Families want a small camera rover that a child of eight or more can drive from a phone into the next room, seeing and hearing what it finds. It is an app-controlled tracked rover for indoor floors. The camera is aimed before a run, and the child then steers from the live picture alone. On the shelf it has to look like a fast fantasy vehicle with its engine on show, in more than one colour.

Children lean on toys and poke at lenses. They jam the tracks and put cells in backwards, and none of this may do harm. Cells may be reached only with a tool, and the fastener must stay with the toy (toy practice, IEC 62115).

The maker is a toy moulder. A mould may have two side slides at most. Assembly is by hand, with screwdriver, soldering iron and hand press.

| Target | Value |
|---|---|
| Yearly volume | 100,000 |
| Size, aerial included | within 250 × 170 × 170 mm (width, length, height) |
| Mass with cells | 700 g at most |
| Supply | AA cells (IEC LR6), 9 V nominal |
| Running time | 2 h |
| Speed on a level floor | 0.2 m/s or more |
| Door sill | crosses 10 mm |
| Picture and sound | 30 m indoors, without a home network |
| Dark room | usable picture |
| Camera aim | at least 15° down to 15° up |
| Hand on the deck | 100 N |
| Finger on the camera | 20 N |
| Jammed track | shuts off, no damage |
| Reversed cell | makes no contact |

## Design

**Cells first, because they set the body**

Nine volts from AA cells means six in series. They weigh 6 × 23 = 138 g and are the largest thing inside, so I place them before anything else. I allow 600 g for the whole rover, which is 5.9 N on the floor, or about 3 N of grip a side if rubber holds with a coefficient of 1.

Side by side in the belly, the six need a bay 90 mm wide and 59 mm long. Two rows of three, end to end, would need about 118 mm, and the flat floor of the hull is 97 mm long. Two layers would add some 14 mm of height, where only 4.5 mm lies free between the bay's roof and the gearbox. So the cells lie in one flat layer, and the rover comes out wider than it is long.

That width helps the steering. Turning on the spot drags the tracks sideways: 5.9 N × 75 mm of contact / 4 = 110 N mm. With the tracks 160 mm apart, this asks only 0.7 N of each. At 80 mm apart it would be twice that.

**Getting over a sill**

With the load shared equally front and rear, a wheel climbs a step when the grip exceeds the tangent of half the contact angle. The front wheel is 30.3 mm in radius over the fitted track. It meets a 10 mm sill at 48°, so it needs a coefficient of 0.45. A 15 mm radius would meet it at 71° and need 0.7, too much for a dusty floor. The front wheel is therefore large. The driven sprocket sits high at the rear, clear of the floor and level with the gearbox.

Two road wheels a side carry the rest. The last is 1 mm behind the sprocket's axle. Without it, floor contact would end just behind the cells' centre, and the rover could easily tip back on its tail.

The track is one rubber moulding with a 2 mm band and two rows of 69 lugs. A rib round every wheel runs between the rows and guides it. I considered a sprung tensioner, but it adds a sliding axle on each side. Instead the wheels are 1.3 mm larger in radius than the moulded loop, which stretches its 303 mm by 2.7 %. At about 3.6 MPa for 60 Shore rubber, 42 mm² × 3.6 × 0.027 = 4 N, against 3 N of grip. The slack run stays taut. The price is that a moulded corner of the loop may show as a small hump in the top run.

**Torque and speed at each sprocket**

At the limit of grip a sprocket needs 2.9 N × 14.4 mm = 0.042 N m. A size 130 motor stalls at 3.6 mN m on 6 V. Three stages of 34:12 give 22.7 to 1, and the motor would then work at about 70 % of stall. Lightly loaded, the rover would also come near 0.8 m/s, too fast to steer by a delayed picture. Four stages give 64.4 to 1. At 65 % efficiency the motor needs 1.0 mN m, 28 % of stall.

At the motor's running torque of 0.7 mN m the sprocket gets 0.029 N m and turns at about 156 rpm, or 0.23 m/s. The bridge limits current to 0.5 V / 0.56 Ω = 0.89 A, which caps the sprocket at 0.135 N m. That puts 16 N on the output gear's teeth: 16 / (2.9 × 0.5 × 0.3) = 37 MPa, which acetal, yielding at about 65 MPa, stands for short spells.

The gears are module 0.5 and zigzag between two shafts, so four stages fit into 15 mm of width. Motors, pins and shafts lie in one plane between two ABS halves, and the hand that builds it only lays them in.

The output shaft is headed steel, 4 mm in its body, with a 3 mm hexagon at each end for gear and sprocket. From the gearbox wall to the middle of the track is 29 mm, too long an overhang for a shaft that takes knocks. An outer side frame holds its far end in a bronze bush. The same frame carries the fixed journals of the idle wheels. Those wheels are acetal on ABS, so unlike plastics rub.

**A hand on the deck, a finger on the lens**

The hull is a 2 mm ABS tub that carries everything. Each frame screws to three stubs on its side. With 100 N on the deck, the middle wheel on each side can take (100 + 5.9) / 2 = 53 N, 13 mm out from the wall. The 6 mm stub then sees 53 × 13.1 / 22.8 = 30 MPa, the highest stress I find in the ABS, which yields at about 40 MPa. The stub's sharp root adds to this and needs a radius, which is not in the model yet.

A one-piece shell would have to be painted for its second colour. I make two white wings and a black spine, each moulded in its own colour. The spine carries the mock engine and hangs from the wings on four gusseted lugs. Over the 58 mm between them its side walls bend at about 13 MPa. Four bosses carry the wings on towers in the hull. The chromed nozzle and amber lamp lenses are dress only; the lamps are unlit.

The camera head turns on two 6 mm trunnions, held between cradles in the hull and the nose above. A motor for the tilt would add gears and leads for something set between runs. Two O-rings, squeezed from 1.5 to 1.2 mm, hold the setting instead. A hull rib stops the head at 20° down, and the nose's brow at 17° up. An infrared LED sits above the lens for dark rooms.

**Current, leads and cells**

Each minus end has a coil spring. Each plus end has a finger between two keys 6 mm apart, which admit the 5.5 mm pip but not a cell's flat end. The door has two tabs and one captive M3 screw in a brass insert.

The main board lies above the cells. It has a Wi-Fi module that makes its own network, a 3.3 V converter and both motor bridges, with a resettable fuse in each motor's lead. The cells' plug has a 2.5 mm pitch and the motors' plugs 2 mm, so it cannot go into a motor's socket. A six-core lead loops to the head. The four leads to the deck board, with its microphone and status lights, have slack to lift the shell 60 mm. The aerial is a bought whip on the left wing.

**Order of work**

Contacts, switch, gearbox and board go into the hull. The sprockets are already on their shafts, so the hull's side slots are open at the top to let them in. Side frames with their wheels follow from outside, then the tracks are stretched on. The camera head drops into its cradles and the nose closes over it. The shell is plugged in, lowered and screwed from below. Cells and door come last. For service, four screws free the shell.

**Check against the brief**

- Size: met, about 219 × 146 × 148 mm over hubs, chin, nozzle and aerial.
- Mass: not shown. The 600 g is an allowance; the pieces must be added up against 700 g.
- Supply: met, six AA cells, 9 V.
- Running time: missed on paper. 0.7 A × 2 h = 1.4 Ah, but an alkaline cell gives only about 1.2 Ah at that drain, enough for 1.7 h. Before release the mean draw must come down to 1.2 Ah / 2 h = 0.6 A, through fewer pictures a second and a lower motor duty, which may cost a smooth picture and some of the speed in hand; one set of real cells must then last the 2 h on test. The model does not yet have the lower picture rate or the lower motor duty.
- Speed: to be tested at the lower duty. It is 0.23 m/s while the cells can still give the motors 6 V, but a tenth off the duty leaves only about 0.21 m/s.
- Sill: to be tested. Torque and wheel size allow the climb; grip on dusty floors decides. The belly, 10.3 mm up, only just clears a 10 mm sill, and the side frames' arms hang lower, at 8.8 mm, and rely on the tracks to lift them over. If the arms catch on test, narrowing them from 13 to 10 mm brings them level with the belly.
- Reach, sound and dark-room picture: to be tested.
- Camera aim: met, 20° down to 17° up.
- 100 N on the deck: to be tested. The spine holds on paper, but the stubs need their radius first, and I have still to work out the wing skin between lugs and towers.
- 20 N on the camera: to be tested. The trunnions see about 4 MPa, but a push high on the head lands on the stops, whose load must be calculated before release.
- Jammed track: to be tested. I expect the fuse to need up to 20 s.
- Reversed cell, and cells behind a tool with a captive screw: met. The keys stand 2.2 mm out, the free finger about 1.8 mm; the screw's 3 mm thread cannot slip through the door's 2.6 mm hole.
- Slides: met, two at most in any mould (hull and front wheel).
- Assembly by hand: open. The glued joints and the aerial's M6 nut need glue and a 10 mm spanner, which the maker must be asked to allow.
- Volume: moulded, stamped and headed parts suit 100,000 a year; not costed.

The rover has no brake, so only gear friction holds it on a slope, and no seals, so it stays indoors.

design.py (build123d, millimetres) builds the pieces and their assembly, and ends with product, the parts list, where each made piece names the folder of its shop programs. Its other words: bodies: what moves as one, the first standing still; joins: how the copies of a body hold; joints: a tree, each at 0 in the pose drawn; holds_by: the pair that keeps a setting, or hand, or load; stops: copies that meet at the end of a range; couples: gears, screws, belts and cables; rolls: how it runs on the floor; cables: drawn only; order: each copy with the way it comes from, and how far; show: about six seconds of the product at work; along: threaded on before the wire is fixed; yearly: how many are made in a year; spec: the ratings, loads, sizes and flows of such a product; turn: leaves its place by turning; drives: what moves each axis; tools: tool points with their payload. Part 1 of 3:

FILE: design.py
"""App-controlled tracked camera rover: x across, y to the rear, z up from the floor."""
import collections
import functools
import math

from build123d import *


# Mouldings
WALL, THIN, RIB = 2, 1.6, 1.2
DRAFT, FINE, SHUT_OFF = 1, 0.6, 4  # degrees; the last where the mould's halves shut on each other
CORNER_R, ROOT_R = 0.8, 0.4  # inside corners between walls, and at the roots of ribs
PLAY, SEAM, LEAD_IN = 0.2, 0.1, 0.3
FAR = 120  # reach of cutting bodies

# Tapping screws to ISO 1478, ST2.2 and ST2.9: thread, head, head height, pilot, clearance hole, boss
SMALL_D, SMALL_HEAD, SMALL_HEAD_H, SMALL_PILOT, SMALL_CLEAR, SMALL_BOSS = 2.2, 4.2, 1.8, 1.75, 2.5, 4.4
LARGE_D, LARGE_HEAD, LARGE_HEAD_H, LARGE_PILOT, LARGE_CLEAR, LARGE_BOSS = 2.9, 5.5, 2.4, 2.3, 3.2, 5.8

# Running gear: (y, z) of each axle, and the radius over the track there
FRONT_AXLE, FRONT_R = (-36.3, 29), 29
REAR_AXLE, REAR_R = (38, 43.5), 15
ROAD_AXLES, ROAD_R = [(6, 14), (39, 14)], 14
TRACK_X, TRACK_W, TREAD_W, TREADS = 80, 21, 19, 69
TREAD_H, TREAD_GAP, BAND_T = 1, 0.9, 2
LUG_H, LUG_ROOT, LUG_TIP, SPROCKET_TEETH = 2, 2.2, 1.4, 20
TOOTH_GAP, TOOTH_FLANK, TOOTH_TIP_R = 1.6, 28, 0.3  # the sprocket's gaps open from their floor, so that the lugs swing in past the tips; flanks in degrees
TRACK_T = TREAD_H + BAND_T + LUG_H
# The track is drawn as moulded, and every wheel is this much larger in radius: its 303 mm are stretched by 8.2 mm or 2.7 %.
# That pulls the band of 60 Shore A to 4 N, against 3 N of grip on the floor, so it needs no tensioner.
TRACK_STRETCH = 1.3
GUIDE_RIB_W, GUIDE_FLANK, GUIDE_PLAY = 1.6, 8, 0.3  # every wheel has a rib that runs between the two rows of lugs; flanks in degrees
RIM_ZS, HUB_ZS, FLANGE_T, FLANGE_R = (-11.5, 12.3), (-12.4, 12.5), 1.6, 27.8  # along the axle, outward from the middle of the track
WHEEL_RIBS, SPROCKET_HUB_D, SPROCKET_HUB_Z, SPROCKET_RIBS = 6, 7, -5, 3

# Side frame
FRAME_X, FRAME_T, ARM_W = 92.9, 2.7, 13
DISC_R, DISC_RIM, DISC_DOME, HUB_D, HUB_H = 26.5, 2.8, 8.5, 8, 16.5
REAR_DISC_R, REAR_DISC_RIM, REAR_DISC_DOME, REAR_HUB_D, REAR_HUB_H = 11.5, 2.8, 4.5, 8, 9.5
STUDS = [((-24.5, 41), 6.5), ((-59, 26.5), 5.5)]  # (y, z), diameter
STUD_H, TEARDROP_L = 10, 46
JOURNAL_D, JOURNAL_X, WELL_D = 9, 67.9, 4.8
STUB_D, STUB_X, STUB_PILOT_X, STUB_PLAY, STUB_RIB = 6, 74.5, 65.9, 0.45, 5
BUSH_D, BUSH_L, BUSH_PLAY, BUSH_RIBS, BUSH_RIB_D, BUSH_CRUSH = 5, 4, 0.05, 6, 1, 0.04

# Wings of the shell: the outer edge runs level, then round arcs of (radius, angle)
WING_X, WING_Z, WING_FRONT_Y, WING_REAR_Y, WING_END_Y, SKIRT_Z = 80, 63.5, -32.5, 38, 55, 25
FRONT_ARCS, NOSE_ARCS, REAR_ARC = [(60, 20), (24, 64.5)], [(60, 20), (24, 68)], (26, 55)
DIHEDRAL, SWEEP, EDGE_R, TIP_R = 2.2, 1.3, 0.8, 9
BLEND_X, BLEND_R, RIDGE_LIFT = 26.5, 10.5, 5.5
MUDGUARD_T, MUDGUARD_XS = 1.4, (67.5, 69)  # the wall thins between these, to clear the track
LAMP_AT, LAMP_L, LAMP_H, LAMP_R = (50, -69.7, 38.5), 38, 6, 2.2
LAMP_SLANT, LAMP_SWEEP, LAMP_PROUD, LAMP_BEVEL, LAMP_SEAT, LAMP_TAPER = 9, 2.5, 2.2, 2.5, 1.8, 6
AERIAL_AT, AERIAL_WELL_D = (-50.5, 9, 62), 9.4
AERIAL_SHAPE = [(3.9, 0), (3.9, 24), (3.4, 48), (2.6, 62), (2.8, 65.5), (2.2, 69), (2, 77), (1.9, 83)]  # (radius, height); one sheath, with no knuckle in its swelling
AERIAL_STUD_D, AERIAL_STUD_L, NUT_AF, NUT_H = 6, 5.5, 10, 3  # M6
WASHER_BORE, WASHER_D, WASHER_T = 6.4, 11, 0.7  # DIN 6798 A

# Spine, between the wings
SPINE_W, SPINE_END_Y, SPINE_FOOT_Z = 15.5, 53, 55  # half width at y = 0
RIM_LIFT, LEDGE_LIFT, DECK_LIFT, RIM_W, TROUGH_INSET = 6, 4.9, 3.5, 1, 2.1  # lifts are above the wing's side line at the spine
SPINE_RISE = 2.5  # the dihedral lifts the side line by this at the spine
DECK_Z = WING_Z + SPINE_RISE + DECK_LIFT
DECK_BREAK_Y, DECK_END_Z, HUMP_R, HUMP_Z = 19, 60.5, 14.4, 54.7
SEAM_Y, SEAM_R, SEAM_SLANT = -43, 40, [(-46.8, 67), (-34, 55)]
FAN_Y, FAN_BASE_D, FAN_TOP_D, FAN_H, FAN_BORE, FAN_DEPTH, FAN_HUB_D, FAN_BLADES = -29.7, 21.6, 15.4, 2.8, 11.6, 1.8, 6.6, 12
FAN_FUNNEL, FAN_HUB_R = 40, 0.9
COVER_OUTLINE, COVER_H, COVER_TAPER = [(0.6, -16.5), (13, -16.5), (13, 17.5), (7, 17.5), (0.6, 12.6)], 2.2, 18
COVER_FLANK_XS, COVER_RIB_X, COVER_RIB_W, COVER_RIB_H = (9.2, 12.4), 8.3, 1.4, 0.4
PLINTH_OUTLINE, PLINTH_H, PLINTH_R = [(-0.3, -18.4), (10, -18.4), (10, 18.9), (6, 18.9), (-0.3, 17.3)], 0.4, 5
RIVET_X, RIVET_PITCH, RIVETS, RIVET_D = 11.7, 6.1, 5, 2.8
BOLT_X, BOLT_YS, BOLT_D, BOLT_H = 8.9, (-19.8, 20), 4, 1.5
MIC_Y, MIC_RING_D, MIC_PORT = 16.6, 4.2, 1.6
WINDOW_X, WINDOW_Y, WINDOW_L, WINDOW_W, WINDOW_R = 9.3, -41, 6.2, 2.3, 0.9
SPINE_LUGS, SPINE_LUG_W, LUG_W, GUSSET_H = [(23, -28), (23, 30)], 11, 7, 5
NOZZLE_R, NOZZLE_TIP_R, NOZZLE_L, NOZZLE_FLUTES, FLUTE_R, FLUTE_DEPTH = 13.7, 7.2, 16, 8, 1.2, 0.45
NOZZLE_CUP, NOZZLE_PEG_R, PEG_D, BULKHEAD_Z = 2.5, 7.5, 2, 50
GUIDE_Z, GUIDE_PAD, GUIDE_FOOT_Z = DECK_Z - THIN - 0.95, (9, 2), 64
GUIDE_T, GUIDE_W, GUIDE_TAIL_Y, LED_Y = 1.2, 2.4, -18.8, -24.5
LIGHT_BOARD_Z, LIGHT_BOARD_W, LIGHT_BOARD_YS, LIGHT_BOARD_SCREWS = 61, 23, (-28, 22), [(-5, -13), (5, 7)]
MIC_D, MIC_H = 6, 5.2

# Nose and camera head; the head's own z is its line of sight
BROW_Y, BROW_R, CHIN_Y, CHIN_Z, CHIN_BULGE, NOSE_INNER = -48.5, 5, -70, 30, 2.4, 14.7
NOSE_STEP_Y, NOSE_SCREW, NOSE_BOSS_H = -57.5, (21, -52.5), 7
PIVOT, TILT = (-42.5, 38.5), 15
TILT_RANGE = (-35, 2)
DRUM_R, DRUM_W, DRUM_CHIN, DRUM_EDGE_R, FACE_Z = 25, 27, 17, 2, 25.5
LENS_AT, LENS_D, LENS_FUNNEL, LENS_BORE, FUNNEL_DEPTH = (0, 7), 16.4, 14.2, 10.4, 3.2
LENS_FOOT_D, LENS_FOOT_Z, LENS_BLEND_R = 23, 17, 18
POD_AT, POD_D, POD_FUNNEL, POD_BORE = (6, 18), 11.8, 9.8, 5.25
LED_SEAT_Z, BACK_DEPTH, TRUNNION_D, TRUNNION_X, RING_CORD = 17.3, 5, 6, 17.2, 1.5
CAMERA_Z, CAMERA_BOARD, CAMERA_SCREW_X, CABLE_WINDOW = 5, (22, 18, 1), 8.4, (8, 6)

# Hull
FLOOR_Z, HULL_X, HULL_KNEE_Z = 9, 66.8, 19
HULL_YS, HULL_FLOOR_YS, HULL_CHIN_Y, HULL_CORNER_R = (-67, 51.6), (-52, 45), -74, 6
HULL_STEP_Y, SHAFT_SLOT_W, STOP_RIB, STOP_RIB_W = -63, 4.4, (-50.8, 17.4), 24
TOWERS, TOWER_Z, TOWER_SOCKET, TOWER_WELL_D = [(52, -42), (61.5, 22)], 50, 1.2, 6.2
CRADLE_L, CRADLE_RIB = 11, 9

# Cell bay for six IEC LR6 (AA) cells
CELL_D, CELL_L, CELL_PITCH, CELLS, CELL_Z = 14.3, 50.3, 14.9, 6, 18.3
BAY_Y, BAY_W, BAY_ROOF_Z = 3, 90, 25.7
KEEPER_GAP, KEEPER_T, KEEPER_W, DIVIDER_H = 1, 1.1, 4, 4
STRIP_T, STRIP_H, STRIP_BAR, FINGER_W, FINGER_WINDOW, FINGER_L, FINGER_BEND_R = 0.2, 13.85, 2, 4, 9, 6.8, 1.2
FINGER_ANGLE, FINGER_PRELOAD, TAG_W, TAG_L, TAG_HOLE = 7, 6, 2, 6.3, 1
TAG_X, BARB, FINGER_ROOT = (FINGER_WINDOW + TAG_W) / 2, 0.3, 0.5
# Minus end: a coil of 1.6 N/mm, which presses cells of 49.2 to 50.5 with 4.5 to 6.6 N. Plus end: a finger that follows the pip for 0.7, with a stop behind it,
# between two keys that pass only the pip and hold a reversed cell 0.35 off it.
SPRING_WIRE, SPRING_D, SPRING_COILS, SPRING_FREE, SPRING_FITTED = 0.5, 4.8, 5, 11, 7
KEY_GAP, KEY_H, FINGER_STOP_W, FINGER_STOP_H, FINGER_STOP_Z = 6, 2.2, 2.4, 0.65, 19.5
SIGN_L, SIGN_Y, SIGN_CELL, SIGN_DEPTH = 5, 18, (7, 18), 0.3  # polarity signs in the roof
FINGER_REACH = STRIP_T + FINGER_BEND_R * (1 - math.cos(math.radians(FINGER_ANGLE))) + FINGER_L * math.sin(math.radians(FINGER_ANGLE))
STRIP_Y = (FINGER_REACH + CELL_L + SPRING_FITTED + STRIP_T) / 2
BAY_L = 2 * STRIP_Y + 0.36
CELL_XS = [(k - (CELLS - 1) / 2) * CELL_PITCH for k in range(CELLS)]
PLUS_ENDS = [(-1) ** k for k in range(CELLS)]  # 1: the cell's pip points to the rear

# Cell door: two tabs at the rear, one captive M3 screw in a brass insert at the front
DOOR_T, DOOR_LAP, DOOR_REAR_LAP, DOOR_EAR_W, DOOR_SINK, DOOR_WELL_D = 1.8, 1.5, 6.8, 10, 2.6, 6.2
DOOR_TAB_X, DOOR_TAB_W, DOOR_TAB_L, NOTCH_X, NOTCH_W, NOTCH_L = 30, 10, 2, 22, 12, 3
DOOR_SCREW_AT, DOOR_SCREW_D, DOOR_SCREW_L, DOOR_THREAD_L, DOOR_NECK_D, DOOR_HEAD = (0, -33), 3, 8, 3.5, 2.2, (5.6, 2.4)
DOOR_CLEAR, DOOR_LIP_D, DOOR_LIP_T, INSERT_D, INSERT_L, INSERT_GRIP = 3.4, 2.6, 0.8, 4, 4, 0.04
DOOR_YS = (BAY_Y - BAY_L / 2 - DOOR_LAP, BAY_Y + BAY_L / 2 + DOOR_REAR_LAP)
DOOR_SEAT_Z, INSERT_Z = FLOOR_Z + DOOR_SINK + THIN, FLOOR_Z + DOOR_SINK + DOOR_SCREW_L
STRIP_Z = FLOOR_Z + DOOR_T + PLAY

# Power switch
SWITCH_AT, SWITCH_BODY, SWITCH_EARS, SWITCH_LEVER, SWITCH_TRAVEL = (58, -12, 16.5), (7.4, 14, 7.5), 19, (3, 4, 7.5), 4
DISH_W, DISH_L, DISH_DEPTH, DISH_SLOPE = 11.5, 13.5, 3, 10

# Gearbox: four stages a side, all shafts in the plane of the rear axle
MODULE, PINION_TEETH, WHEEL_TEETH, SHIFT, BACKLASH, PRESSURE_ANGLE = 0.5, 12, 34, 0.3, 0.1, 20
CENTRES = MODULE * (PINION_TEETH + WHEEL_TEETH) / 2
STAGE = WHEEL_TEETH / PINION_TEETH
LAY_Y, MOTOR_Y = REAR_AXLE[0] - CENTRES, REAR_AXLE[0] - 2 * CENTRES
SHAFT_D, SHAFT_X, SHAFT_L, PIN_L, BEARING_PLAY = 2.5, 31.7, 66, 18, 0.15
BUSH_JOURNAL_D = SHAFT_D - BUSH_PLAY  # the output shaft's outer end, in the bush's nominal bore
SHAFT_BODY_D, HEX_AF, HEX_L, HEX_PRESS = 4, 3, 7.7, 0.02  # the output gear and the sprocket sit on hexagons, against the shoulders of the body
GEAR_X, GEAR_STEP, GEAR_FACE, CLUSTER_L, PINION_X, PINION_L = 33.5, 3.6, 2.5, 7, 33.5, 4
THRUST_D, THRUST_H, GATE_R, DIMPLE_D, DIMPLE_DEPTH = 4.6, 0.5, 5.2, 2.6, 0.5
OUTPUT_FACE, OUTPUT_HUB_D, CASE_END_T, GEAR_ROOM_R, PINION_NOSE_D = 2.9, 6, 3, 9.7, 4.2
OUTPUT_X, OUTPUT_L = GEAR_X + 3 * GEAR_STEP, HEX_L + PLAY
SHOULDER_XS = (OUTPUT_X + OUTPUT_L, TRACK_X + HUB_ZS[1] - OUTPUT_L)
MOTOR_X, MOTOR_D, MOTOR_FLATS, MOTOR_L, MOTOR_CAP, MOTOR_TABS = 30, 20.1, 15.1, 25, 5, 3  # size 130 can
MOTOR_SHAFT_D, MOTOR_SHAFT_L, MOTOR_BOSS_D, MOTOR_BOSS_H, PINION_PRESS = 2, 9.5, 6.1, 1.6, 0.03
PINION_ROOM_D = 8  # a recess in the end wall frees the pinion on motor shafts of 9 to 9.5, with their end play
MOTOR_TAIL_D, MOTOR_TAIL_H, CAPACITOR_D, CAPACITOR_L, CAPACITOR_LEAD_D = 10, 2, 2.2, 3.8, 0.5
CASE_SCREWS, LID_SCREW, EAR_W, LID_BOSS_H, WIRE_NOTCH = [(41, 5), (25.3, 31)], (25.3, 43), 8, 6, 6

# Main board and its sockets (x, y on the board): JST XH for the cells, so that their plug fits nowhere else, and JST PH for the rest
BOARD_AT, BOARD_L, BOARD_W, BOARD_T, BOARD_SCREW_X = (0, -14, 34.5), 110, 28, 1.6, 43
BOARD_CORNER_R, DECK_LEAD_Y, DECK_LEAD_PITCH = 2, -3, 3.6
Series = collections.namedtuple("Series", "name pitch end depth height mated wall amps")  # end: from the last pin to the header's end; mated: height with the plug in
PH, XH = Series("PH", 2, 2, 4.5, 6, 8, 0.5, 2), Series("XH", 2.5, 2.45, 5.75, 7, 9.8, 0.8, 3)
SOCKET_FLOOR, PLUG_GRIP = 1.5, 0.04
SUPPLY_SOCKET, MOTOR_SOCKETS, HEAD_SOCKET, DECK_SOCKET = (50, -9.5), [(12, 10), (28, 10)], (0, 10), (-7, -10)


def lean(height, angle=DRAFT):
    return height * math.tan(math.radians(angle))


def both(points):
    return [(side * x, y) for x, y in points for side in (-1, 1)]


def post(at, root_z, tip_z, tip_d, angle=FINE):
    """A round boss or core pin that narrows from its root to its tip."""
    plane = Plane((*at, root_z), z_dir=(0, 0, math.copysign(1, tip_z - root_z)))
    height = abs(tip_z - root_z)
    return Solid.make_cone(tip_d / 2 + lean(height, angle), tip_d / 2, height, plane) if angle else Solid.make_cylinder(tip_d / 2, height, plane)


def pilot(at, mouth_z, end_z, d, angle=FINE):
    """A cored hole of this size at its mouth, which has a lead-in."""
    hole = post(at, mouth_z, end_z, d - 2 * lean(abs(end_z - mouth_z), angle), angle)
    return hole + post(at, mouth_z, mouth_z + math.copysign(LEAD_IN, end_z - mouth_z), d - 2 * lean(LEAD_IN, 2 * angle), 45)


def domed(boss, radius):
    """An upright boss with its top edge rounded."""
    return boss.fillet(radius, boss.faces().sort_by(Axis.Z)[-1].edges())


def block(xs, ys, root_z, tip_z, r=0, angle=FINE):
    """A pad, rib or pocket of these sizes at its root, which narrows to its tip."""
    with BuildSketch(Plane.XY.offset(root_z)) as outline:
        with Locations((sum(xs) / 2, sum(ys) / 2)):
            Rectangle(abs(xs[1] - xs[0]), abs(ys[1] - ys[0]))
        if r:
            fillet(outline.vertices(), r)
    return Solid.extrude_taper(outline.sketch.face(), (0, 0, tip_z - root_z), angle) if angle and r else prism(outline.sketch.face(), tip_z - root_z, angle)


def round_block(xs, ys, root_z, tip_z, r):
    """A drafted pad or pocket with all its edges rounded, but those at its root."""
    length, width, height = abs(xs[1] - xs[0]), abs(ys[1] - ys[0]), abs(tip_z - root_z)
    inset, way = lean(height, FINE), math.copysign(1, tip_z - root_z)
    corner = Plane((min(xs), (sum(ys) + way * width) / 2, root_z), x_dir=(1, 0, 0), z_dir=(0, -way, 0))
    pad = Solid.make_wedge(length, height, width, inset, inset, length - inset, width - inset, corner)
    return pad.fillet(r, [e for e in pad.edges() if abs(e.center().Z - root_z) > SEAM])


def prism(face, height, angle):
    if not angle:
        return Solid.extrude(face, (0, 0, height))
    box, inset = face.bounding_box(), lean(abs(height), angle)
    plane = Plane((box.center().X, box.center().Y, box.min.Z + height))
    return Solid.make_loft([Wire.make_rect(box.size.X, box.size.Y, plane.offset(-height)), Wire.make_rect(box.size.X - 2 * inset, box.size.Y - 2 * inset, plane)], True)


def rod(at, xs, d):
    """A round along x through (y, z)."""
    return Solid.make_cylinder(d / 2, abs(xs[1] - xs[0]), Plane((min(xs), *at), z_dir=(1, 0, 0)))


def across(points, half=FAR):
    """A side outline of (y, z) points, drawn out across the rover."""
    return Solid.extrude(Face(Wire.make_polygon([(-half, *p) for p in points])), (2 * half, 0, 0))


def slab(half, z, angle, sweep=0):
    """All between two side planes, each this far from the middle at y = 0 and height z; they close upward by angle and rearward by sweep."""
    ends = [[(side * (half - lean(y, sweep) - lean(h - z, angle)), y, h) for side, h in ((-1, 0), (1, 0), (1, 80), (-1, 80))] for y in (-FAR, FAR)]
    return Solid.make_loft([Wire.make_polygon(end) for end in ends], True)


def under_profile(lift):
    """All that lies under the wings' side line, raised by lift."""
    with BuildSketch(Plane.YZ.offset(-FAR)) as outline:
        with BuildLine():
            level = WING_Z + SPINE_RISE + lift
            top = Line((WING_REAR_Y - 1, level), (WING_FRONT_Y + 0.5, level))
            front = top
            for radius, angle in NOSE_ARCS:
                front = JernArc(front @ 1, front % 1, radius + lift, angle)
            skirt = Line(front @ 1, front @ 1 - (front % 1) * ((front @ 1).Y / (front % 1).Y))
            rear = JernArc(top @ 0, (1, 0), REAR_ARC[0] + lift, -REAR_ARC[1])
            Polyline(rear @ 1, ((rear @ 1).X, 0), skirt @ 1)
        make_face()
    return Solid.extrude(outline.sketch.face(), (2 * FAR, 0, 0))


# ---------------------------------------------------------------- shell

def wing_layer(top, bottom, outer=WING_X + 6):
    """The layer of the right wing between two depths under its skin: flat wing, hollow blend and ridge, run along the side line."""
    inner = BLEND_X - BLEND_R - 2
    on_blend = lambda depth, angle: (BLEND_X - (BLEND_R + depth) * math.sin(math.radians(angle)), BLEND_R - (BLEND_R + depth) * math.cos(math.radians(angle)))
    crest, root = on_blend(top, 75), on_blend(bottom, 35 if bottom <= WALL else 20)
    with BuildSketch(Plane.XZ) as section:
        with BuildLine():
            Line((outer, -top), (BLEND_X, -top))
            RadiusArc((BLEND_X, -top), crest, BLEND_R + top)
            Polyline(crest, (inner, crest[1]), (inner, root[1]), root)
            RadiusArc((BLEND_X, -bottom), root, BLEND_R + bottom)
            mudguard = [(MUDGUARD_XS[0], -WALL), (MUDGUARD_XS[1], -MUDGUARD_T), (outer, -MUDGUARD_T)] if bottom == WALL else [(outer, -bottom)]
            Polyline((BLEND_X, -bottom), *mudguard, (outer, -top))
        make_face()
    setting = Pos(WING_X, 0, WING_Z) * Rot(0, DIHEDRAL, SWEEP) * Pos(-WING_X, 0, 0)
    heading = lambda place, y: (place * Pos(0, y, 0)).position - place.position
    place = setting * Pos(0, WING_FRONT_Y, 0)
    runs = [Solid.extrude(place * section.sketch.face(), heading(place, WING_REAR_Y - WING_FRONT_Y))]
    for radius_, angle in FRONT_ARCS:
        runs.append(Solid.revolve(place * section.sketch.face(), angle, (place * Pos(0, 0, -radius_)).x_axis))
        place = place * Pos(0, 0, -radius_) * Rot(angle, 0, 0) * Pos(0, 0, radius_)
    runs.append(Solid.extrude(place * section.sketch.face(), heading(place, -SKIRT_Z)))
    place = setting * Pos(0, WING_REAR_Y, 0)
    runs.append(Solid.revolve(place * section.sketch.face(), REAR_ARC[1], -(place * Pos(0, 0, -REAR_ARC[0])).x_axis))
    return runs[0].fuse(*runs[1:])


def lamp_place(side):
    return Location((side * LAMP_AT[0], *LAMP_AT[1:])) * Rot(0, 0, side * LAMP_SWEEP) * Rot(90, 0, 0) * Rot(0, 0, side * LAMP_SLANT)


def lamp_seat(front, back):
    """The tapered seat of a lamp lens, from front to back of the lens's shoulder."""
    grow = lean(front, LAMP_TAPER)
    return block((-LAMP_L / 2 - grow, LAMP_L / 2 + grow), (-LAMP_H / 2 - grow, LAMP_H / 2 + grow), front, -back, LAMP_R + grow, LAMP_TAPER)


def lamp_window():
    return lamp_place(1) * lamp_seat(FAR / 4, 2.5 * WALL)


@functools.cache
def make_right_wing():
    with BuildPart() as wing:
        add(wing_layer(0, WALL))
        with BuildSketch(Plane.XY.offset(SKIRT_Z)):
            Polygon((0, -FAR), (WING_X, -FAR), (WING_X, WING_END_Y), (0, WING_END_Y - lean(WING_X, SWEEP)), align=None)
        extrude(amount=FAR, mode=Mode.INTERSECT)
        rim = wing.faces().filter_by(Plane.YZ).sort_by(Axis.X)[-1]
        skin = [e for e in rim.edges() if e.length > 2 * WALL and not wing.part.is_inside(e @ 0.5 + Vector(-0.5, 0.3 * (e @ 0.5).Y / FAR, 0.5))]
        fillet(skin, EDGE_R)
        add(slab(SPINE_W + SEAM, DECK_Z, FINE, SWEEP), mode=Mode.SUBTRACT)
        add(slab(BLEND_X, DECK_Z, 0) - under_profile(RIDGE_LIFT), mode=Mode.SUBTRACT)
        with BuildSketch(Plane.XZ) as tip:
            with Locations((WING_X + SEAM - TIP_R, SKIRT_Z - SEAM + TIP_R)):
                Rectangle(2 * TIP_R, 2 * TIP_R, align=(Align.MIN, Align.MAX))
                Circle(TIP_R, mode=Mode.SUBTRACT)
        extrude(tip.sketch, FAR, mode=Mode.SUBTRACT)
        add(lamp_window(), mode=Mode.SUBTRACT)
        # bosses for the hull's towers and the spine's lugs
        under_skin = wing_layer(WALL / 2, 9 * WALL)
        for points, foot, d, hole in ((TOWERS, TOWER_Z, LARGE_BOSS, LARGE_PILOT), (SPINE_LUGS, SPINE_FOOT_Z + THIN, SMALL_BOSS, SMALL_PILOT)):
            for at in points:
                add(post(at, DECK_Z, foot, d) & under_skin)
                add(pilot(at, foot, WING_Z - THIN + (WING_X - at[0]) * math.sin(math.radians(DIHEDRAL)) - 0.6, hole), mode=Mode.SUBTRACT)
    return wing.part


def make_left_wing():
    at, seat = AERIAL_AT[:2], AERIAL_AT[2]
    with BuildPart() as wing:
        add(mirror(make_right_wing(), Plane.YZ, mode=Mode.PRIVATE))
        add(post(at, WING_Z, seat - THIN, AERIAL_WELL_D + 2 * THIN, DRAFT))
        add(post(at, DECK_Z, seat, AERIAL_WELL_D - PLAY, DRAFT), mode=Mode.SUBTRACT)
        add(post(at, seat, seat - THIN, AERIAL_STUD_D + 2 * PLAY, 0), mode=Mode.SUBTRACT)
    return wing.part


def make_lamp_lens():
    with BuildPart() as lens:
        with BuildSketch():
            RectangleRounded(LAMP_L, LAMP_H, LAMP_R)
        with BuildSketch(Plane.XY.offset(LAMP_PROUD)):
            RectangleRounded(LAMP_L - 2 * LAMP_BEVEL, LAMP_H - 1, LAMP_R)
        loft()
        fillet(lens.edges().group_by(Axis.Z)[-1], LAMP_PROUD / 2)
        add(lamp_seat(0, LAMP_SEAT))
        add(block((-LAMP_L / 2 + THIN, LAMP_L / 2 - THIN), (-LAMP_H / 2 + THIN, LAMP_H / 2 - THIN), -LAMP_SEAT, LEAD_IN, 1, LAMP_TAPER), mode=Mode.SUBTRACT)
    return lens.part


# ---------------------------------------------------------------- spine and nose

def under_deck(depth):
    """All under the deck and the jet's hump, or this far under their skin."""
    fall = (DECK_Z - DECK_END_Z) / (SPINE_END_Y - DECK_BREAK_Y)
    slope = across([(-FAR, 0), (FAR, 0), (FAR, DECK_Z - depth - fall * (FAR - DECK_BREAK_Y)), (-FAR, DECK_Z - depth + fall * (FAR + DECK_BREAK_Y))], FAR + 1)
    hump = Solid.make_cylinder(HUMP_R - depth, FAR / 2, Plane((0, DECK_BREAK_Y - 5, HUMP_Z), x_dir=(0, 0, -1), z_dir=(0, 1, 0)))
    return (under_profile(DECK_LIFT - depth) & slope) + hump


def ledge_cut():
    return slab(SPINE_W - RIM_W, DECK_Z, -FINE, SWEEP) - under_profile(LEDGE_LIFT)


def cheek_side(gap):
    """All ahead of the rear edges of the nose's cheeks."""
    (y0, z0), (y1, z1) = SEAM_SLANT
    return across([(-FAR, 0), (y1 + gap + lean(z1, SHUT_OFF), 0), (y1 + gap, z1), (y0 + gap, z0), (-FAR, z0)], 2 * SPINE_W)


def nose_side(gap):
    """All ahead of the seam between nose and spine."""
    return post((0, SEAM_Y - SEAM_R), 0, FAR, 2 * (SEAM_R + gap), 0) + cheek_side(gap)


def spine_room():
    """The hollow under the deck, up to the rear bulkhead."""
    front_of_bulkhead = across([(-FAR, 0), (SPINE_END_Y - THIN + lean(HUMP_Z, FINE), 0), (SPINE_END_Y - THIN - lean(FAR - HUMP_Z, FINE), FAR), (-FAR, FAR)])
    room = (slab(SPINE_W - THIN, DECK_Z, FINE, SWEEP) & under_deck(THIN) & front_of_bulkhead).solid()
    return room.fillet(CORNER_R, [e for e in room.edges() if (e @ 0.5).Z > SEAM and abs((e @ 0.5).X) > HUMP_R - WALL])  # along the side walls


def window_cut(side, grow=0):
    x = side * WINDOW_X
    return block((x - WINDOW_L / 2 - grow, x + WINDOW_L / 2 + grow), (WINDOW_Y - WINDOW_W / 2 - grow, WINDOW_Y + WINDOW_W / 2 + grow), GUIDE_Z, DECK_Z - PLAY, WINDOW_R + grow, 0)


def lug(wall_x, at, z, width=LUG_W):
    """A flat lug from a side wall out round a screw."""
    tip = at[0] + math.copysign(LUG_W / 2, at[0])
    with BuildSketch(Plane.XY.offset(z)) as outline:
        with Locations(((wall_x + tip) / 2, at[1])):
            Rectangle(abs(tip - wall_x), width)
        fillet(outline.vertices().filter_by(lambda v: abs(v.X) > abs(at[0])), 2)
    return Solid.extrude(outline.sketch.face(), (0, 0, THIN))


def gusset(wall_x, tip_x, ys, z):
    """A rib that stands on a lug and leans against the wall."""
    with BuildSketch(Plane.XZ) as side:
        Polygon((wall_x, z), (tip_x, z), (wall_x, z + GUSSET_H), align=None)
    return block((2 * wall_x - tip_x, tip_x), ys, z, z + GUSSET_H) & extrude(side.sketch, FAR, both=True, mode=Mode.PRIVATE)


def make_spine():
    with BuildPart() as spine:
        add(slab(SPINE_W, DECK_Z, FINE, SWEEP) & under_profile(RIM_LIFT))
        add(ledge_cut(), mode=Mode.SUBTRACT)
        add(slab(SPINE_W - TROUGH_INSET, DECK_Z, -DRAFT, SWEEP), mode=Mode.SUBTRACT)
        add(slab(SPINE_W - RIM_W - LEAD_IN, DECK_Z, FINE, SWEEP) & under_deck(0))
        add(block((-FAR, FAR), (-FAR, SPINE_END_Y), SPINE_FOOT_Z, FAR, angle=0), mode=Mode.INTERSECT)
        add(across([(SPINE_END_Y - 2 * THIN, SPINE_FOOT_Z), (SPINE_END_Y, SPINE_FOOT_Z), (SPINE_END_Y, BULKHEAD_Z), (SPINE_END_Y - 2 * THIN, BULKHEAD_Z)])
            & slab(NOZZLE_R - WALL, SPINE_FOOT_Z, -2 * DRAFT))
        add(spine_room(), mode=Mode.SUBTRACT)
        add(nose_side(SEAM), mode=Mode.SUBTRACT)

        # mock engine: two rocker covers on a plinth, cored from below, each with a rib and a row of rivets on its sloping flank; four bolts
        base, top = DECK_Z - LEAD_IN, DECK_Z + COVER_H
        with BuildSketch(Plane.XY.offset(base)) as plinth:
            Polygon(*PLINTH_OUTLINE, align=None)
            fillet(plinth.vertices().sort_by_distance((*PLINTH_OUTLINE[0], 0))[0], PLINTH_R)
            mirror(about=Plane.YZ)
        extrude(plinth.sketch, PLINTH_H + LEAD_IN)
        with BuildSketch(Plane.XY.offset(base)) as cover:
            Polygon(*COVER_OUTLINE, align=None)
            fillet(cover.vertices().group_by(Axis.X)[0], 4.5)
        with BuildSketch(Plane.XZ) as section:
            Polygon((0, base), (COVER_FLANK_XS[1], base), (COVER_FLANK_XS[1], DECK_Z + SEAM), (COVER_FLANK_XS[0], top), (0, top), align=None)
            with Locations((COVER_RIB_X, top)):
                Trapezoid(COVER_RIB_W, COVER_RIB_H, 90 - COVER_TAPER, align=(Align.CENTER, Align.MIN))
        right_cover = extrude(cover.sketch, top + COVER_RIB_H - base, taper=COVER_TAPER, mode=Mode.PRIVATE) & extrude(section.sketch, FAR, both=True, mode=Mode.PRIVATE)
        add([right_cover, right_cover.mirror(Plane.YZ)])
        for side in (-1, 1):
            add(block((side * 2.8, side * 8.4), (-9, 3), DECK_Z - THIN, top - THIN, 1, COVER_TAPER), mode=Mode.SUBTRACT)
        with Locations((0, 0, base)), GridLocations(2 * RIVET_X, RIVET_PITCH, 2, RIVETS):
            Cone(RIVET_D / 2 + 0.1, RIVET_D / 2 - 0.5, 1.8, align=(Align.CENTER, Align.CENTER, Align.MIN))
        for at in both([(BOLT_X, y) for y in BOLT_YS]):
            add(domed(post(at, DECK_Z - 1.2, DECK_Z + BOLT_H, BOLT_D - 0.4, 8), BOLT_H / 2))
        for at in both([(BOLT_X, BOLT_YS[1])]):
            add(post(at, DECK_Z + BOLT_H, DECK_Z + 0.9, BOLT_D / 2 - 0.6, 20), mode=Mode.SUBTRACT)

        # microphone ring and port
        add(post((0, MIC_Y), DECK_Z - LEAD_IN, DECK_Z + 1.2, MIC_RING_D, 5))
        add(post((0, MIC_Y), DECK_Z + 1.2, DECK_Z + 0.5, MIC_PORT, 40), mode=Mode.SUBTRACT)
        add(post((0, MIC_Y), DECK_Z + 1.2, DECK_Z - WALL, MIC_PORT, 0), mode=Mode.SUBTRACT)

        # mock intake fan
        floor = DECK_Z + FAN_H - FAN_DEPTH
        cone = math.degrees(math.atan((FAN_BASE_D - FAN_TOP_D) / 2 / FAN_H))
        add(post((0, FAN_Y), DECK_Z - 0.9, DECK_Z + FAN_H, FAN_TOP_D, cone))
        add(post((0, FAN_Y), DECK_Z + FAN_H, floor, FAN_BORE, FAN_FUNNEL), mode=Mode.SUBTRACT)
        add(domed(post((0, FAN_Y), floor, DECK_Z + FAN_H - LEAD_IN, FAN_HUB_D - 1, 20), FAN_HUB_R))
        with BuildSketch(Plane.YZ.offset(FAN_HUB_D / 2 - 0.6)) as blade:
            Polygon((-0.7, floor), (0.5, floor), (0.35, floor + 1), (-0.15, floor + 1), align=None)
        blade = extrude(blade.sketch, (FAN_BORE - FAN_HUB_D) / 2 + 1.6, mode=Mode.PRIVATE)
        with Locations((0, FAN_Y)), PolarLocations(0, FAN_BLADES):
            add(blade)
        add(post((0, FAN_Y), DECK_Z - WALL, floor - THIN, FAN_BORE + 1.4, cone), mode=Mode.SUBTRACT)

        for side in (-1, 1):
            add(window_cut(side, SEAM) + Pos(0, 0, 1) * window_cut(side, SEAM), mode=Mode.SUBTRACT)
        add(block((-GUIDE_PAD[0] / 2, GUIDE_PAD[0] / 2), (GUIDE_TAIL_Y - GUIDE_PAD[1] - PLAY, GUIDE_TAIL_Y - PLAY), DECK_Z - 1, GUIDE_Z))  # the light guide's tail is cemented here

        # gusseted lugs under the wings, bosses for the deck board, holes for the nozzle
        for x, y in both(SPINE_LUGS):
            wall_x = math.copysign(SPINE_W - lean(y, SWEEP) - 0.6, x)
            add(lug(wall_x, (x, y), SPINE_FOOT_Z, SPINE_LUG_W))
            for edge in (y - SPINE_LUG_W / 2, y + SPINE_LUG_W / 2):
                add(gusset(wall_x, x + math.copysign(RIB, x), (edge, edge - math.copysign(THIN, edge - y)), SPINE_FOOT_Z + THIN))
            add(post((x, y), SPINE_FOOT_Z, SPINE_FOOT_Z + THIN, SMALL_CLEAR, 0), mode=Mode.SUBTRACT)
        for at in LIGHT_BOARD_SCREWS:
            add(post(at, DECK_Z - 1, LIGHT_BOARD_Z + BOARD_T, SMALL_BOSS))
            add(pilot(at, LIGHT_BOARD_Z + BOARD_T, DECK_Z, SMALL_PILOT), mode=Mode.SUBTRACT)
        with Locations(Plane.XZ.offset(-SPINE_END_Y)):
            with Locations((0, HUMP_Z)):
                Cylinder(SMALL_CLEAR / 2, 3 * THIN, mode=Mode.SUBTRACT)
            with Locations((0, HUMP_Z + NOZZLE_PEG_R)):
                Cylinder(PEG_D / 2 + SEAM, 3 * THIN, mode=Mode.SUBTRACT)
    return spine.part


def beside_chin(way):
    """All behind (way 1) or ahead of (way -1) the plane that leans back from the chin's inner edge, where the cheeks' draft turns."""
    return across([(CHIN_Y - lean(CHIN_Z, SHUT_OFF), 0), (way * FAR, 0), (way * FAR, FAR), (CHIN_Y + lean(FAR - CHIN_Z, SHUT_OFF), FAR)])


def nose_room():
    """The room of the camera head, open below and behind."""
    window = block((-NOSE_INNER - 0.3, NOSE_INNER + 0.3), (-FAR, BROW_Y), 0, FAR, BROW_R, 0)
    return slab(NOSE_INNER, PIVOT[1], FINE) & beside_chin(1) & (under_profile(DECK_LIFT - THIN) + window)


def under_nose():
    return across([(-FAR, 0), (FAR, 0), (FAR, PIVOT[1]), (NOSE_STEP_Y + 0.5, PIVOT[1]), (NOSE_STEP_Y - 0.5, SKIRT_Z), (-FAR, SKIRT_Z)])


def make_nose():
    with BuildPart() as nose:
        add(slab(SPINE_W, DECK_Z, FINE, SWEEP) & under_profile(RIM_LIFT))
        add(nose_side(0), mode=Mode.INTERSECT)
        add(ledge_cut(), mode=Mode.SUBTRACT)
        add(slab(NOSE_INNER - 0.2, DECK_Z, -FINE) - under_profile(DECK_LIFT) - across([(-FAR, 0), (BROW_Y - BROW_R - 1, 0), (BROW_Y - BROW_R - 1, FAR), (-FAR, FAR)]), mode=Mode.SUBTRACT)
        add(slab(NOSE_INNER + 0.2, CHIN_Z, -FINE) & beside_chin(-1), mode=Mode.SUBTRACT)
        add(nose_room(), mode=Mode.SUBTRACT)
        add(under_nose(), mode=Mode.SUBTRACT)

        # chin: a bowed lip between the cheeks
        front = nose.part.bounding_box().min.Y + LEAD_IN
        half = SPINE_W + lean(-CHIN_Y, SWEEP) - LEAD_IN
        with BuildSketch(Plane.XY.offset(SKIRT_Z)) as lip:
            with BuildLine():
                Polyline((-half, front), (-half, CHIN_Y - SEAM), (half, CHIN_Y - SEAM), (half, front))
                ThreePointArc((half, front), (0, front - CHIN_BULGE), (-half, front))
            make_face()
        lip = extrude(lip.sketch, CHIN_Z - SKIRT_Z, mode=Mode.PRIVATE)
        add(lip & across([(-FAR, SKIRT_Z), (front - CHIN_BULGE, SKIRT_Z + 1), (CHIN_Y - 1.5, CHIN_Z), (CHIN_Y, CHIN_Z), (CHIN_Y - lean(CHIN_Z - SKIRT_Z, 3) - SEAM, SKIRT_Z)]))
        add(across([(front + 2, SKIRT_Z), (CHIN_Y - 1.8, SKIRT_Z), (CHIN_Y - 2, CHIN_Z - 2.4)], NOSE_INNER - 1), mode=Mode.SUBTRACT)

        # upper halves of the head's bearings, and feet for the hull's screws
        for x, y in both([NOSE_SCREW]):
            wall_x = math.copysign(NOSE_INNER + 1, x)
            add(lug(wall_x, (x, y), PIVOT[1]))
            add(post((x, y), PIVOT[1], PIVOT[1] + NOSE_BOSS_H, SMALL_BOSS))
            add(block((wall_x, x), (y - RIB / 2, y + RIB / 2), PIVOT[1], PIVOT[1] + NOSE_BOSS_H - 1))
            add(pilot((x, y), PIVOT[1], PIVOT[1] + NOSE_BOSS_H - 1, SMALL_PILOT), mode=Mode.SUBTRACT)
        add(rod(PIVOT, (-FAR, FAR), TRUNNION_D + PLAY), mode=Mode.SUBTRACT)
    return nose.part


def make_nozzle():
    fall = (NOZZLE_R - NOZZLE_TIP_R) / NOZZLE_L
    roof = NOZZLE_L - NOZZLE_CUP - THIN
    with BuildPart() as nozzle:
        with BuildSketch(Plane.XZ):
            Polygon((NOZZLE_R - THIN - PLAY, 0), (NOZZLE_R - LEAD_IN, 0), (NOZZLE_R - LEAD_IN - SEAM / 2, 0.9), (NOZZLE_TIP_R, NOZZLE_L), (NOZZLE_TIP_R - THIN, NOZZLE_L), (NOZZLE_TIP_R - THIN - LEAD_IN, NOZZLE_L - NOZZLE_CUP),
                    (0, NOZZLE_L - NOZZLE_CUP), (0, roof), (NOZZLE_R - THIN - PLAY - fall * roof, roof), align=None)
        revolve(axis=Axis.Z)
        # screw boss, and a peg that clocks it
        add(post((0, 0), roof, 0, SMALL_BOSS))
        add(pilot((0, 0), 0, roof, SMALL_PILOT), mode=Mode.SUBTRACT)
        add(post((0, NOZZLE_PEG_R), roof, -THIN, PEG_D, DRAFT))
        start, end = Vector(0, NOZZLE_R - fall * 2 + FLUTE_R - FLUTE_DEPTH, 2), Vector(0, NOZZLE_TIP_R - fall + FLUTE_R - FLUTE_DEPTH, NOZZLE_L + 1)
        flute = Solid.make_cylinder(FLUTE_R, (end - start).length, Plane(start, x_dir=(0, 1, fall), z_dir=end - start))
        with PolarLocations(0, NOZZLE_FLUTES):
            add(flute, mode=Mode.SUBTRACT)
    return nozzle.part


def make_light_guide():
    """Two light pipes on one tail. Each rises from its LED, turns forward at a polished 45 degree facet, and turns up into its window at a second one."""
    top, under, half = GUIDE_Z, GUIDE_Z - WINDOW_W, WINDOW_W / 2
    with BuildPart() as guide:
        for side in (-1, 1):
            with BuildSketch(Plane.YZ.offset(side * WINDOW_X)):
                Polygon((WINDOW_Y - half, top), (WINDOW_Y + half, under), (LED_Y - half, under), (LED_Y - half, GUIDE_FOOT_Z), (LED_Y + half, GUIDE_FOOT_Z),
                        (LED_Y + half, under), (LED_Y - half, top), align=None)
            extrude(amount=WINDOW_L / 2, both=True)
        with BuildSketch(), Locations(*both([(WINDOW_X, WINDOW_Y - half)])):
            RectangleRounded(WINDOW_L, FAR, WINDOW_R, align=(Align.CENTER, Align.MIN))
        extrude(amount=top, mode=Mode.INTERSECT)
        add([window_cut(side) for side in (-1, 1)])
        with BuildSketch(Plane.XY.offset(top - GUIDE_T)), Locations((0, LED_Y - half - GUIDE_W)):
            Rectangle(2 * WINDOW_X - WINDOW_L, GUIDE_W, align=(Align.CENTER, Align.MIN))
            Rectangle(GUIDE_PAD[0] + 2 * PLAY, GUIDE_TAIL_Y - LED_Y + half + GUIDE_W, align=(Align.CENTER, Align.MIN))
        extrude(amount=GUIDE_T)
    return guide.part


# ---------------------------------------------------------------- camera head

def drum(inset, way, depth):
    """The drum ahead of its split (way 1) or behind it (way -1), this far under its skin."""
    half = DRUM_W / 2 - inset
    return rod((0, 0), (-FAR, FAR), 2 * (DRUM_R - inset)) & block((-half, half), (inset - DRUM_CHIN, FAR / 2), 0, way * depth)


def trunnion_halves(way):
    keep = block((-FAR, FAR), (-FAR, FAR), 0, way * FAR, angle=0)
    return [rod((0, 0), (side * (DRUM_W / 2 - 1), side * TRUNNION_X), TRUNNION_D) & keep for side in (-1, 1)]


def make_head_front():
    screws = [(side * CAMERA_SCREW_X, LENS_AT[1]) for side in (-1, 1)]
    seat = CAMERA_Z + CAMERA_BOARD[2]
    funnel = lambda mouth, bore: math.degrees(math.atan((mouth - bore) / 2 / FUNNEL_DEPTH))
    with BuildPart() as room:
        add(drum(THIN, 1, FACE_Z + 1))
        fillet(room.edges().filter_by_position(Axis.Z, SEAM, FACE_Z), CORNER_R)
        add(post(POD_AT, 0, LED_SEAT_Z, POD_D - 2 * THIN + 0.4, DRAFT))
        add(post(LENS_AT, FACE_Z, FACE_Z - FUNNEL_DEPTH - THIN, LENS_BORE + 2 * THIN, 10), mode=Mode.SUBTRACT)
        add(post(POD_AT, FACE_Z, LED_SEAT_Z, POD_D - 2 * THIN + 1, DRAFT), mode=Mode.SUBTRACT)
        for at in screws:
            add(post(at, FACE_Z, seat, SMALL_BOSS), mode=Mode.SUBTRACT)
            add(block((at[0], math.copysign(DRUM_W / 2, at[0])), (at[1] - THIN, at[1] + THIN), FACE_Z, seat + PLAY), mode=Mode.SUBTRACT)
    with BuildPart() as head:
        add(drum(0, 1, FACE_Z + 1))
        fillet([e for e in head.edges() if e.length > DRUM_R and e.geom_type != GeomType.LINE], DRUM_EDGE_R)
        with BuildSketch(Plane((*LENS_AT, 0), x_dir=(1, 0, 0), z_dir=(0, -1, 0))):
            with BuildLine():
                foot, lip = (LENS_FOOT_D / 2, LENS_FOOT_Z), (LENS_D / 2, FACE_Z)
                Polyline(lip, (0, FACE_Z), (0, LENS_FOOT_Z), foot)
                RadiusArc(foot, lip, LENS_BLEND_R)
            make_face()
        revolve(axis=Axis((*LENS_AT, 0), (0, 0, 1)))
        add(post(POD_AT, 0, FACE_Z, POD_D, 2))
        add(trunnion_halves(1))
        add(room.part, mode=Mode.SUBTRACT)
        for at, mouth, bore in ((LENS_AT, LENS_FUNNEL, LENS_BORE), (POD_AT, POD_FUNNEL, POD_BORE)):
            add(post(at, FACE_Z, FACE_Z - FUNNEL_DEPTH, bore, funnel(mouth, bore)), mode=Mode.SUBTRACT)
            add(post(at, FACE_Z, LED_SEAT_Z - 1, bore - SEAM / 2), mode=Mode.SUBTRACT)
        for at in screws:
            add(pilot(at, seat, FACE_Z - 4.5, SMALL_PILOT), mode=Mode.SUBTRACT)
        between = Vector(*LENS_AT) + (Vector(*POD_AT) - Vector(*LENS_AT)) * 0.6
        add(post((between.X, between.Y), LED_SEAT_Z, FACE_Z - 3, PEG_D), mode=Mode.SUBTRACT)  # cores the wall between the funnels
    return head.part


def make_head_back():
    peg = 3
    with BuildPart() as back:
        add(drum(0, -1, BACK_DEPTH))
        add(trunnion_halves(-1))
        add(drum(WALL + PLAY, -1, BACK_DEPTH - THIN), mode=Mode.SUBTRACT)
        for at in both([(DRUM_W / 2 - THIN - SEAM - peg / 2, y) for y in (-DRUM_CHIN + THIN + SEAM + peg / 2, DRUM_R - THIN - PLAY - peg / 2)]):
            add(post(at, THIN - BACK_DEPTH, THIN, peg - PLAY, DRAFT))
        for side in (-1, 1):
            at = (side * CAMERA_SCREW_X, LENS_AT[1])
            add(post(at, THIN - BACK_DEPTH, CAMERA_Z, SMALL_BOSS + PLAY))
            add(block((side * CAMERA_SCREW_X, side * (DRUM_W / 2 - 1)), (at[1] - 2, at[1] + 2), THIN - BACK_DEPTH, -PLAY))
            add([post(at, -BACK_DEPTH, 0, SMALL_CLEAR - SEAM), post(at, CAMERA_Z, 0, SMALL_CLEAR - SEAM)], mode=Mode.SUBTRACT)
        with BuildSketch(Plane.XY.offset(-BACK_DEPTH)):
            with Locations(LENS_AT):
                RectangleRounded(*CABLE_WINDOW, 2)
        extrude(amount=THIN, mode=Mode.SUBTRACT)
    return back.part


# ---------------------------------------------------------------- running gear

def track_path(depth):
    """The track's loop, this far under its tread, in (y, z)."""
    wheels = [(Vector(*at), r - depth) for at, r in ((FRONT_AXLE, FRONT_R), (ROAD_AXLES[-1], ROAD_R), (REAR_AXLE, REAR_R))]
    runs = []
    for (a, ra), (b, rb) in zip(wheels, wheels[1:] + wheels[:1]):
        out = (b - a).normalized().rotate(Axis.Z, -math.degrees(math.acos((ra - rb) / (b - a).length)))
        runs.append((a + out * ra, b + out * rb))
    with BuildLine() as loop:
        for (start, end), (following, _) in zip(runs, runs[1:] + runs[:1]):
            Line(start, end)
            TangentArc(end, following, tangent=end - start)
    return loop.wire()

def tread_places():
    """Place and outward direction of each groove and the lugs behind it, on the middle of the band. The first lies in a gap of the sprocket, halfway round the wrap."""
    path = track_path(TREAD_H + BAND_T / 2)
    centre = path.center(CenterOf.BOUNDING_BOX)
    gap = Vector(*REAR_AXLE) + Vector(REAR_R - TREAD_H - BAND_T / 2, 0).rotate(Axis.Z, 2 * 360 / SPROCKET_TEETH)
    first, places = path.param_at_point(gap), []
    for k in range(TREADS):
        along = (first + k / TREADS) % 1
        at, out = path @ along, (path % along).rotate(Axis.Z, 90)
        out *= math.copysign(1, out.dot(at - centre))
        places.append(Location(at, math.degrees(math.atan2(out.Y, out.X)) - 90))
    return places


def guide_half(depth):
    """Half the width of a wheel's guide rib, this far under its crest."""
    return GUIDE_RIB_W / 2 + lean(depth, GUIDE_FLANK)


def make_track():
    with BuildPart() as lugs:  # a pair, with the way for the guide ribs between them
        for depth, width in ((-PLAY, LUG_ROOT), (LUG_H, LUG_TIP)):
            with BuildSketch(Plane.XZ.offset(BAND_T / 2 + depth)), Locations((0, TRACK_W / 2)):
                Rectangle(width, TRACK_W / 2 - guide_half(depth) - GUIDE_PLAY, align=(Align.CENTER, Align.MAX))
        loft()
        mirror(about=Plane.XY)
    with BuildPart() as track:
        with BuildSketch():
            add(Face(track_path(TREAD_H)))
            add(Face(track_path(TREAD_H + BAND_T)), mode=Mode.SUBTRACT)
        extrude(amount=TRACK_W / 2, both=True)
        with BuildSketch():
            add(Face(track_path(0)))
            add(Face(track_path(TREAD_H)), mode=Mode.SUBTRACT)
            with Locations(*tread_places()):
                Rectangle(TREAD_GAP, 2 * (TREAD_H + BAND_T), mode=Mode.SUBTRACT)
        extrude(amount=TREAD_W / 2, both=True)
        with Locations(*tread_places()):
            add(lugs.part)
    return track.part


def rim_r(over_track):
    """The radius of a wheel under the tips of the stretched track's lugs."""
    return over_track + TRACK_STRETCH - TRACK_T


def guide_rib(rim):
    """The outline of the guide rib on a rim, from its inner to its outer foot. The band runs on its crest."""
    return [(rim, -guide_half(LUG_H)), (rim + LUG_H, -guide_half(0)), (rim + LUG_H, guide_half(0)), (rim, guide_half(LUG_H))]


def idler_bore(z):
    return JOURNAL_D / 2 + lean(TRACK_X + z - JOURNAL_X, FINE) + PLAY


def make_front_wheel():
    rim, (inside, outside) = rim_r(FRONT_R), HUB_ZS
    web, rib_top, bore = outside - FLANGE_T, RIM_ZS[0] / 3, idler_bore
    with BuildPart() as wheel:
        with BuildSketch(Plane.XZ) as section:
            Polygon((bore(outside), outside), (bore(inside), inside), (bore(inside) + THIN, inside), (bore(web) + THIN, web),
                    (rim - THIN - lean(web - RIM_ZS[0], FINE), web), (rim - THIN, RIM_ZS[0]), (rim + lean(RIM_ZS[0], FINE), RIM_ZS[0]), *guide_rib(rim),
                    (rim, web - PLAY), (FLANGE_R, web), (FLANGE_R, outside), align=None)
            fillet(section.vertices().group_by(Axis.X)[-1].sort_by(Axis.Y)[-1], 0.8)
            chamfer(section.vertices().group_by(Axis.Y)[-1].sort_by(Axis.X)[0], LEAD_IN)
            fillet(section.vertices().filter_by(lambda v: abs(v.X - rim) < SEAM / 2 and v.Y > RIM_ZS[0]), ROOT_R)  # beside the lugs
        revolve(axis=Axis.Z)
        with PolarLocations(0, WHEEL_RIBS):
            add(block((bore(0) + 1, rim - 1), (-RIB / 2 - SEAM, RIB / 2 + SEAM), web, rib_top))
        between_ribs = lambda p: bore(inside) + RIB < math.hypot(p.X, p.Y) < rim - RIB and rib_top + SEAM < p.Z < web + SEAM
        fillet([e for e in wheel.edges() if between_ribs(e @ 0.5)], CORNER_R)
    return wheel.part


def make_road_wheel():
    rim, (inside, outside) = rim_r(ROAD_R), HUB_ZS
    run = lean(outside, FINE)
    end, inner, outer = rim - run, idler_bore(outside) + RIB, rim - run - RIB
    with BuildPart() as wheel:
        with BuildSketch(Plane.XZ) as section:
            Polygon((idler_bore(inside), inside), (end, inside), *guide_rib(rim), (end, outside), (idler_bore(outside), outside), align=None)
            chamfer(section.vertices().group_by(Axis.Y)[-1].sort_by(Axis.X)[0], LEAD_IN)
            for face, floor in ((inside, -THIN / 2), (outside, THIN / 2)):
                Polygon((inner, face), (outer, face), (outer - run, floor), (inner + run, floor), align=None, mode=Mode.SUBTRACT)
        revolve(axis=Axis.Z)
    return wheel.part


def hex_seat(shoulder_z, end_z):
    """The bore of a hub on one of the output shaft's hexagons, with a lead-in at the end that stops on the shoulder."""
    with BuildSketch(Plane.XY.offset(shoulder_z)) as hexagon:
        RegularPolygon((HEX_AF - HEX_PRESS) / 2, 6, major_radius=False)
    lead_in = post((0, 0), shoulder_z, shoulder_z + math.copysign(LEAD_IN, end_z - shoulder_z), HEX_AF - SEAM, 45)
    return Solid.extrude(hexagon.sketch.face(), (0, 0, end_z - shoulder_z)) + lead_in


def make_sprocket():
    root, shoulder = rim_r(REAR_R), SHOULDER_XS[1] - TRACK_X
    ring, mouth = root - 2 * lean(RIM_ZS[1], FINE), TOOTH_GAP / 2 + lean(LUG_H, TOOTH_FLANK)
    with BuildPart() as sprocket:
        with BuildSketch():
            Circle(root + LUG_H - PLAY)
            with PolarLocations(root, SPROCKET_TEETH):
                Polygon((0, -TOOTH_GAP / 2), (LUG_H, -mouth), (LUG_H, mouth), (0, TOOTH_GAP / 2), align=None, mode=Mode.SUBTRACT)
        extrude(amount=-RIM_ZS[0], taper=FINE)
        along_tip = lambda p: SEAM < p.Z < -RIM_ZS[0] - SEAM and math.hypot(p.X, p.Y) > root + LUG_H / 2
        fillet([e for e in sprocket.edges() if along_tip(e @ 0.5)], TOOTH_TIP_R)
        mirror(about=Plane.XY)
        add(post((0, 0), 0, RIM_ZS[1], 2 * ring))
        with BuildSketch(Plane.XZ):
            Polygon((0, -guide_half(root + LUG_H)), *guide_rib(root)[1:3], (0, guide_half(root + LUG_H)), align=None)
        revolve(axis=Axis.Z)
        for end, hub_end in zip(RIM_ZS, (SPROCKET_HUB_Z, HUB_ZS[1])):
            add(post((0, 0), end, math.copysign(THIN / 2, end), 2 * (ring - THIN)), mode=Mode.SUBTRACT)
            add(post((0, 0), 0, hub_end, SPROCKET_HUB_D))
        fillet([e for e in sprocket.edges().filter_by(GeomType.CIRCLE) if abs(e.arc_center.Z) < THIN and e.radius < ring - RIB], CORNER_R)  # where the web meets hub and rim
        add([pilot((0, 0), SPROCKET_HUB_Z, shoulder, SHAFT_BODY_D + 3 * PLAY), hex_seat(shoulder, HUB_ZS[1])], mode=Mode.SUBTRACT)
        # crush ribs centre the hub on the shaft's body, without straining it
        with Locations((0, 0, SPROCKET_HUB_Z + 2 * LEAD_IN)), PolarLocations((SHAFT_BODY_D + BUSH_RIB_D) / 2 - BUSH_CRUSH, SPROCKET_RIBS):
            Cylinder(BUSH_RIB_D / 2, shoulder - SPROCKET_HUB_Z - 2 * LEAD_IN, align=(Align.CENTER, Align.CENTER, Align.MIN))
    return sprocket.part


def dome(at, radius, rim, height, inset):
    """A wheel disc of the side frame, or its hollow: a drafted rim, a shoulder and a shallow dome."""
    with BuildPart() as disc:
        with BuildSketch(Plane.XZ) as section:
            with BuildLine():
                shoulder = (radius - inset - lean(rim), rim - 0.75 * inset)
                crown = (HUB_D / 2 + 1, height - inset)
                Polyline(crown, (0, height - inset), (0, 0), (radius - inset, 0), shoulder)
                TangentArc(crown, shoulder, tangent=(1, 0))
            make_face()
            if not inset:
                fillet(section.vertices().sort_by_distance((*shoulder, 0))[0], 1.5)
        revolve(axis=Axis.Z)
    return Pos(*at) * disc.part


@functools.cache
def make_right_frame():
    """Carries the idle wheels and the outer end of the sprocket's shaft. Its own x and y are the rover's y and z."""
    axles, upper_arm = [FRONT_AXLE, *ROAD_AXLES], (FRONT_AXLE[0], REAR_AXLE[1] - 3)
    discs = [(FRONT_AXLE, DISC_R, DISC_RIM, DISC_DOME), (REAR_AXLE, REAR_DISC_R, REAR_DISC_RIM, REAR_DISC_DOME)]
    foot, seat = JOURNAL_X - FRAME_X, STUB_X - FRAME_X
    with BuildPart() as frame:
        with BuildSketch():  # arms
            for a, b in zip([*axles, REAR_AXLE], [*ROAD_AXLES, REAR_AXLE, upper_arm]):
                SlotCenterPoint((Vector(a) + Vector(b)) / 2, b, ARM_W)
            # the rear disc runs out into the upper arm like a teardrop
            hub, ahead = Vector(REAR_AXLE), (Vector(upper_arm) - Vector(REAR_AXLE)).normalized()
            flank = math.degrees(math.acos(REAR_DISC_R / TEARDROP_L))
            Polygon(hub + ahead.rotate(Axis.Z, -flank) * (REAR_DISC_R - LEAD_IN), hub + ahead * TEARDROP_L, hub + ahead.rotate(Axis.Z, flank) * (REAR_DISC_R - LEAD_IN), align=None)
        extrude(amount=FRAME_T)
        for disc in discs:
            add(dome(*disc, 0))
        for disc in discs:
            add(dome(*disc, WALL), mode=Mode.SUBTRACT)
        add(post(FRONT_AXLE, DISC_DOME - THIN, HUB_H, HUB_D, 2))
        add(post(REAR_AXLE, REAR_DISC_DOME - THIN, REAR_HUB_H, REAR_HUB_D, 2))
        for at, d in STUDS:
            add(post(at, 0, STUD_H, d, 2) - dome(*discs[0], WALL / 2))
        fillet([e for e in frame.edges().filter_by(GeomType.CIRCLE) if e.arc_center.Z > REAR_HUB_H - SEAM], 0.6)
        for at, d in STUDS:
            add(post(at, 0, STUD_H - THIN, d - 2 * THIN, DRAFT), mode=Mode.SUBTRACT)
        # hollow journals, each socketed on a stub of the hull; the rear hub grips the shaft's bush on crush ribs, and the sprocket shuts it in
        for at in axles:
            add(post(at, DISC_DOME - WALL / 2 if at == FRONT_AXLE else 0, foot, JOURNAL_D))
            add(pilot(at, foot, seat, STUB_D + STUB_PLAY), mode=Mode.SUBTRACT)
            add(post(at, HUB_H, seat + THIN, WELL_D), mode=Mode.SUBTRACT)
            add(post(at, seat, seat + THIN, SMALL_CLEAR, 0), mode=Mode.SUBTRACT)
        add(post(REAR_AXLE, REAR_DISC_DOME - WALL / 2, 0, REAR_HUB_D - PLAY))
        add(pilot(REAR_AXLE, 0, BUSH_L, BUSH_D + PLAY, 0), mode=Mode.SUBTRACT)
        with Locations((*REAR_AXLE, 2 * LEAD_IN)), PolarLocations((BUSH_D + BUSH_RIB_D) / 2 - BUSH_CRUSH, BUSH_RIBS):
            Cylinder(BUSH_RIB_D / 2, BUSH_L - 2 * LEAD_IN, align=(Align.CENTER, Align.CENTER, Align.MIN))
        add(post(REAR_AXLE, BUSH_L, REAR_HUB_H - THIN, SHAFT_D + 1), mode=Mode.SUBTRACT)
    return frame.part


def make_left_frame():
    with BuildPart() as frame:
        add(mirror(make_right_frame(), Plane.YZ, mode=Mode.PRIVATE))
    return frame.part
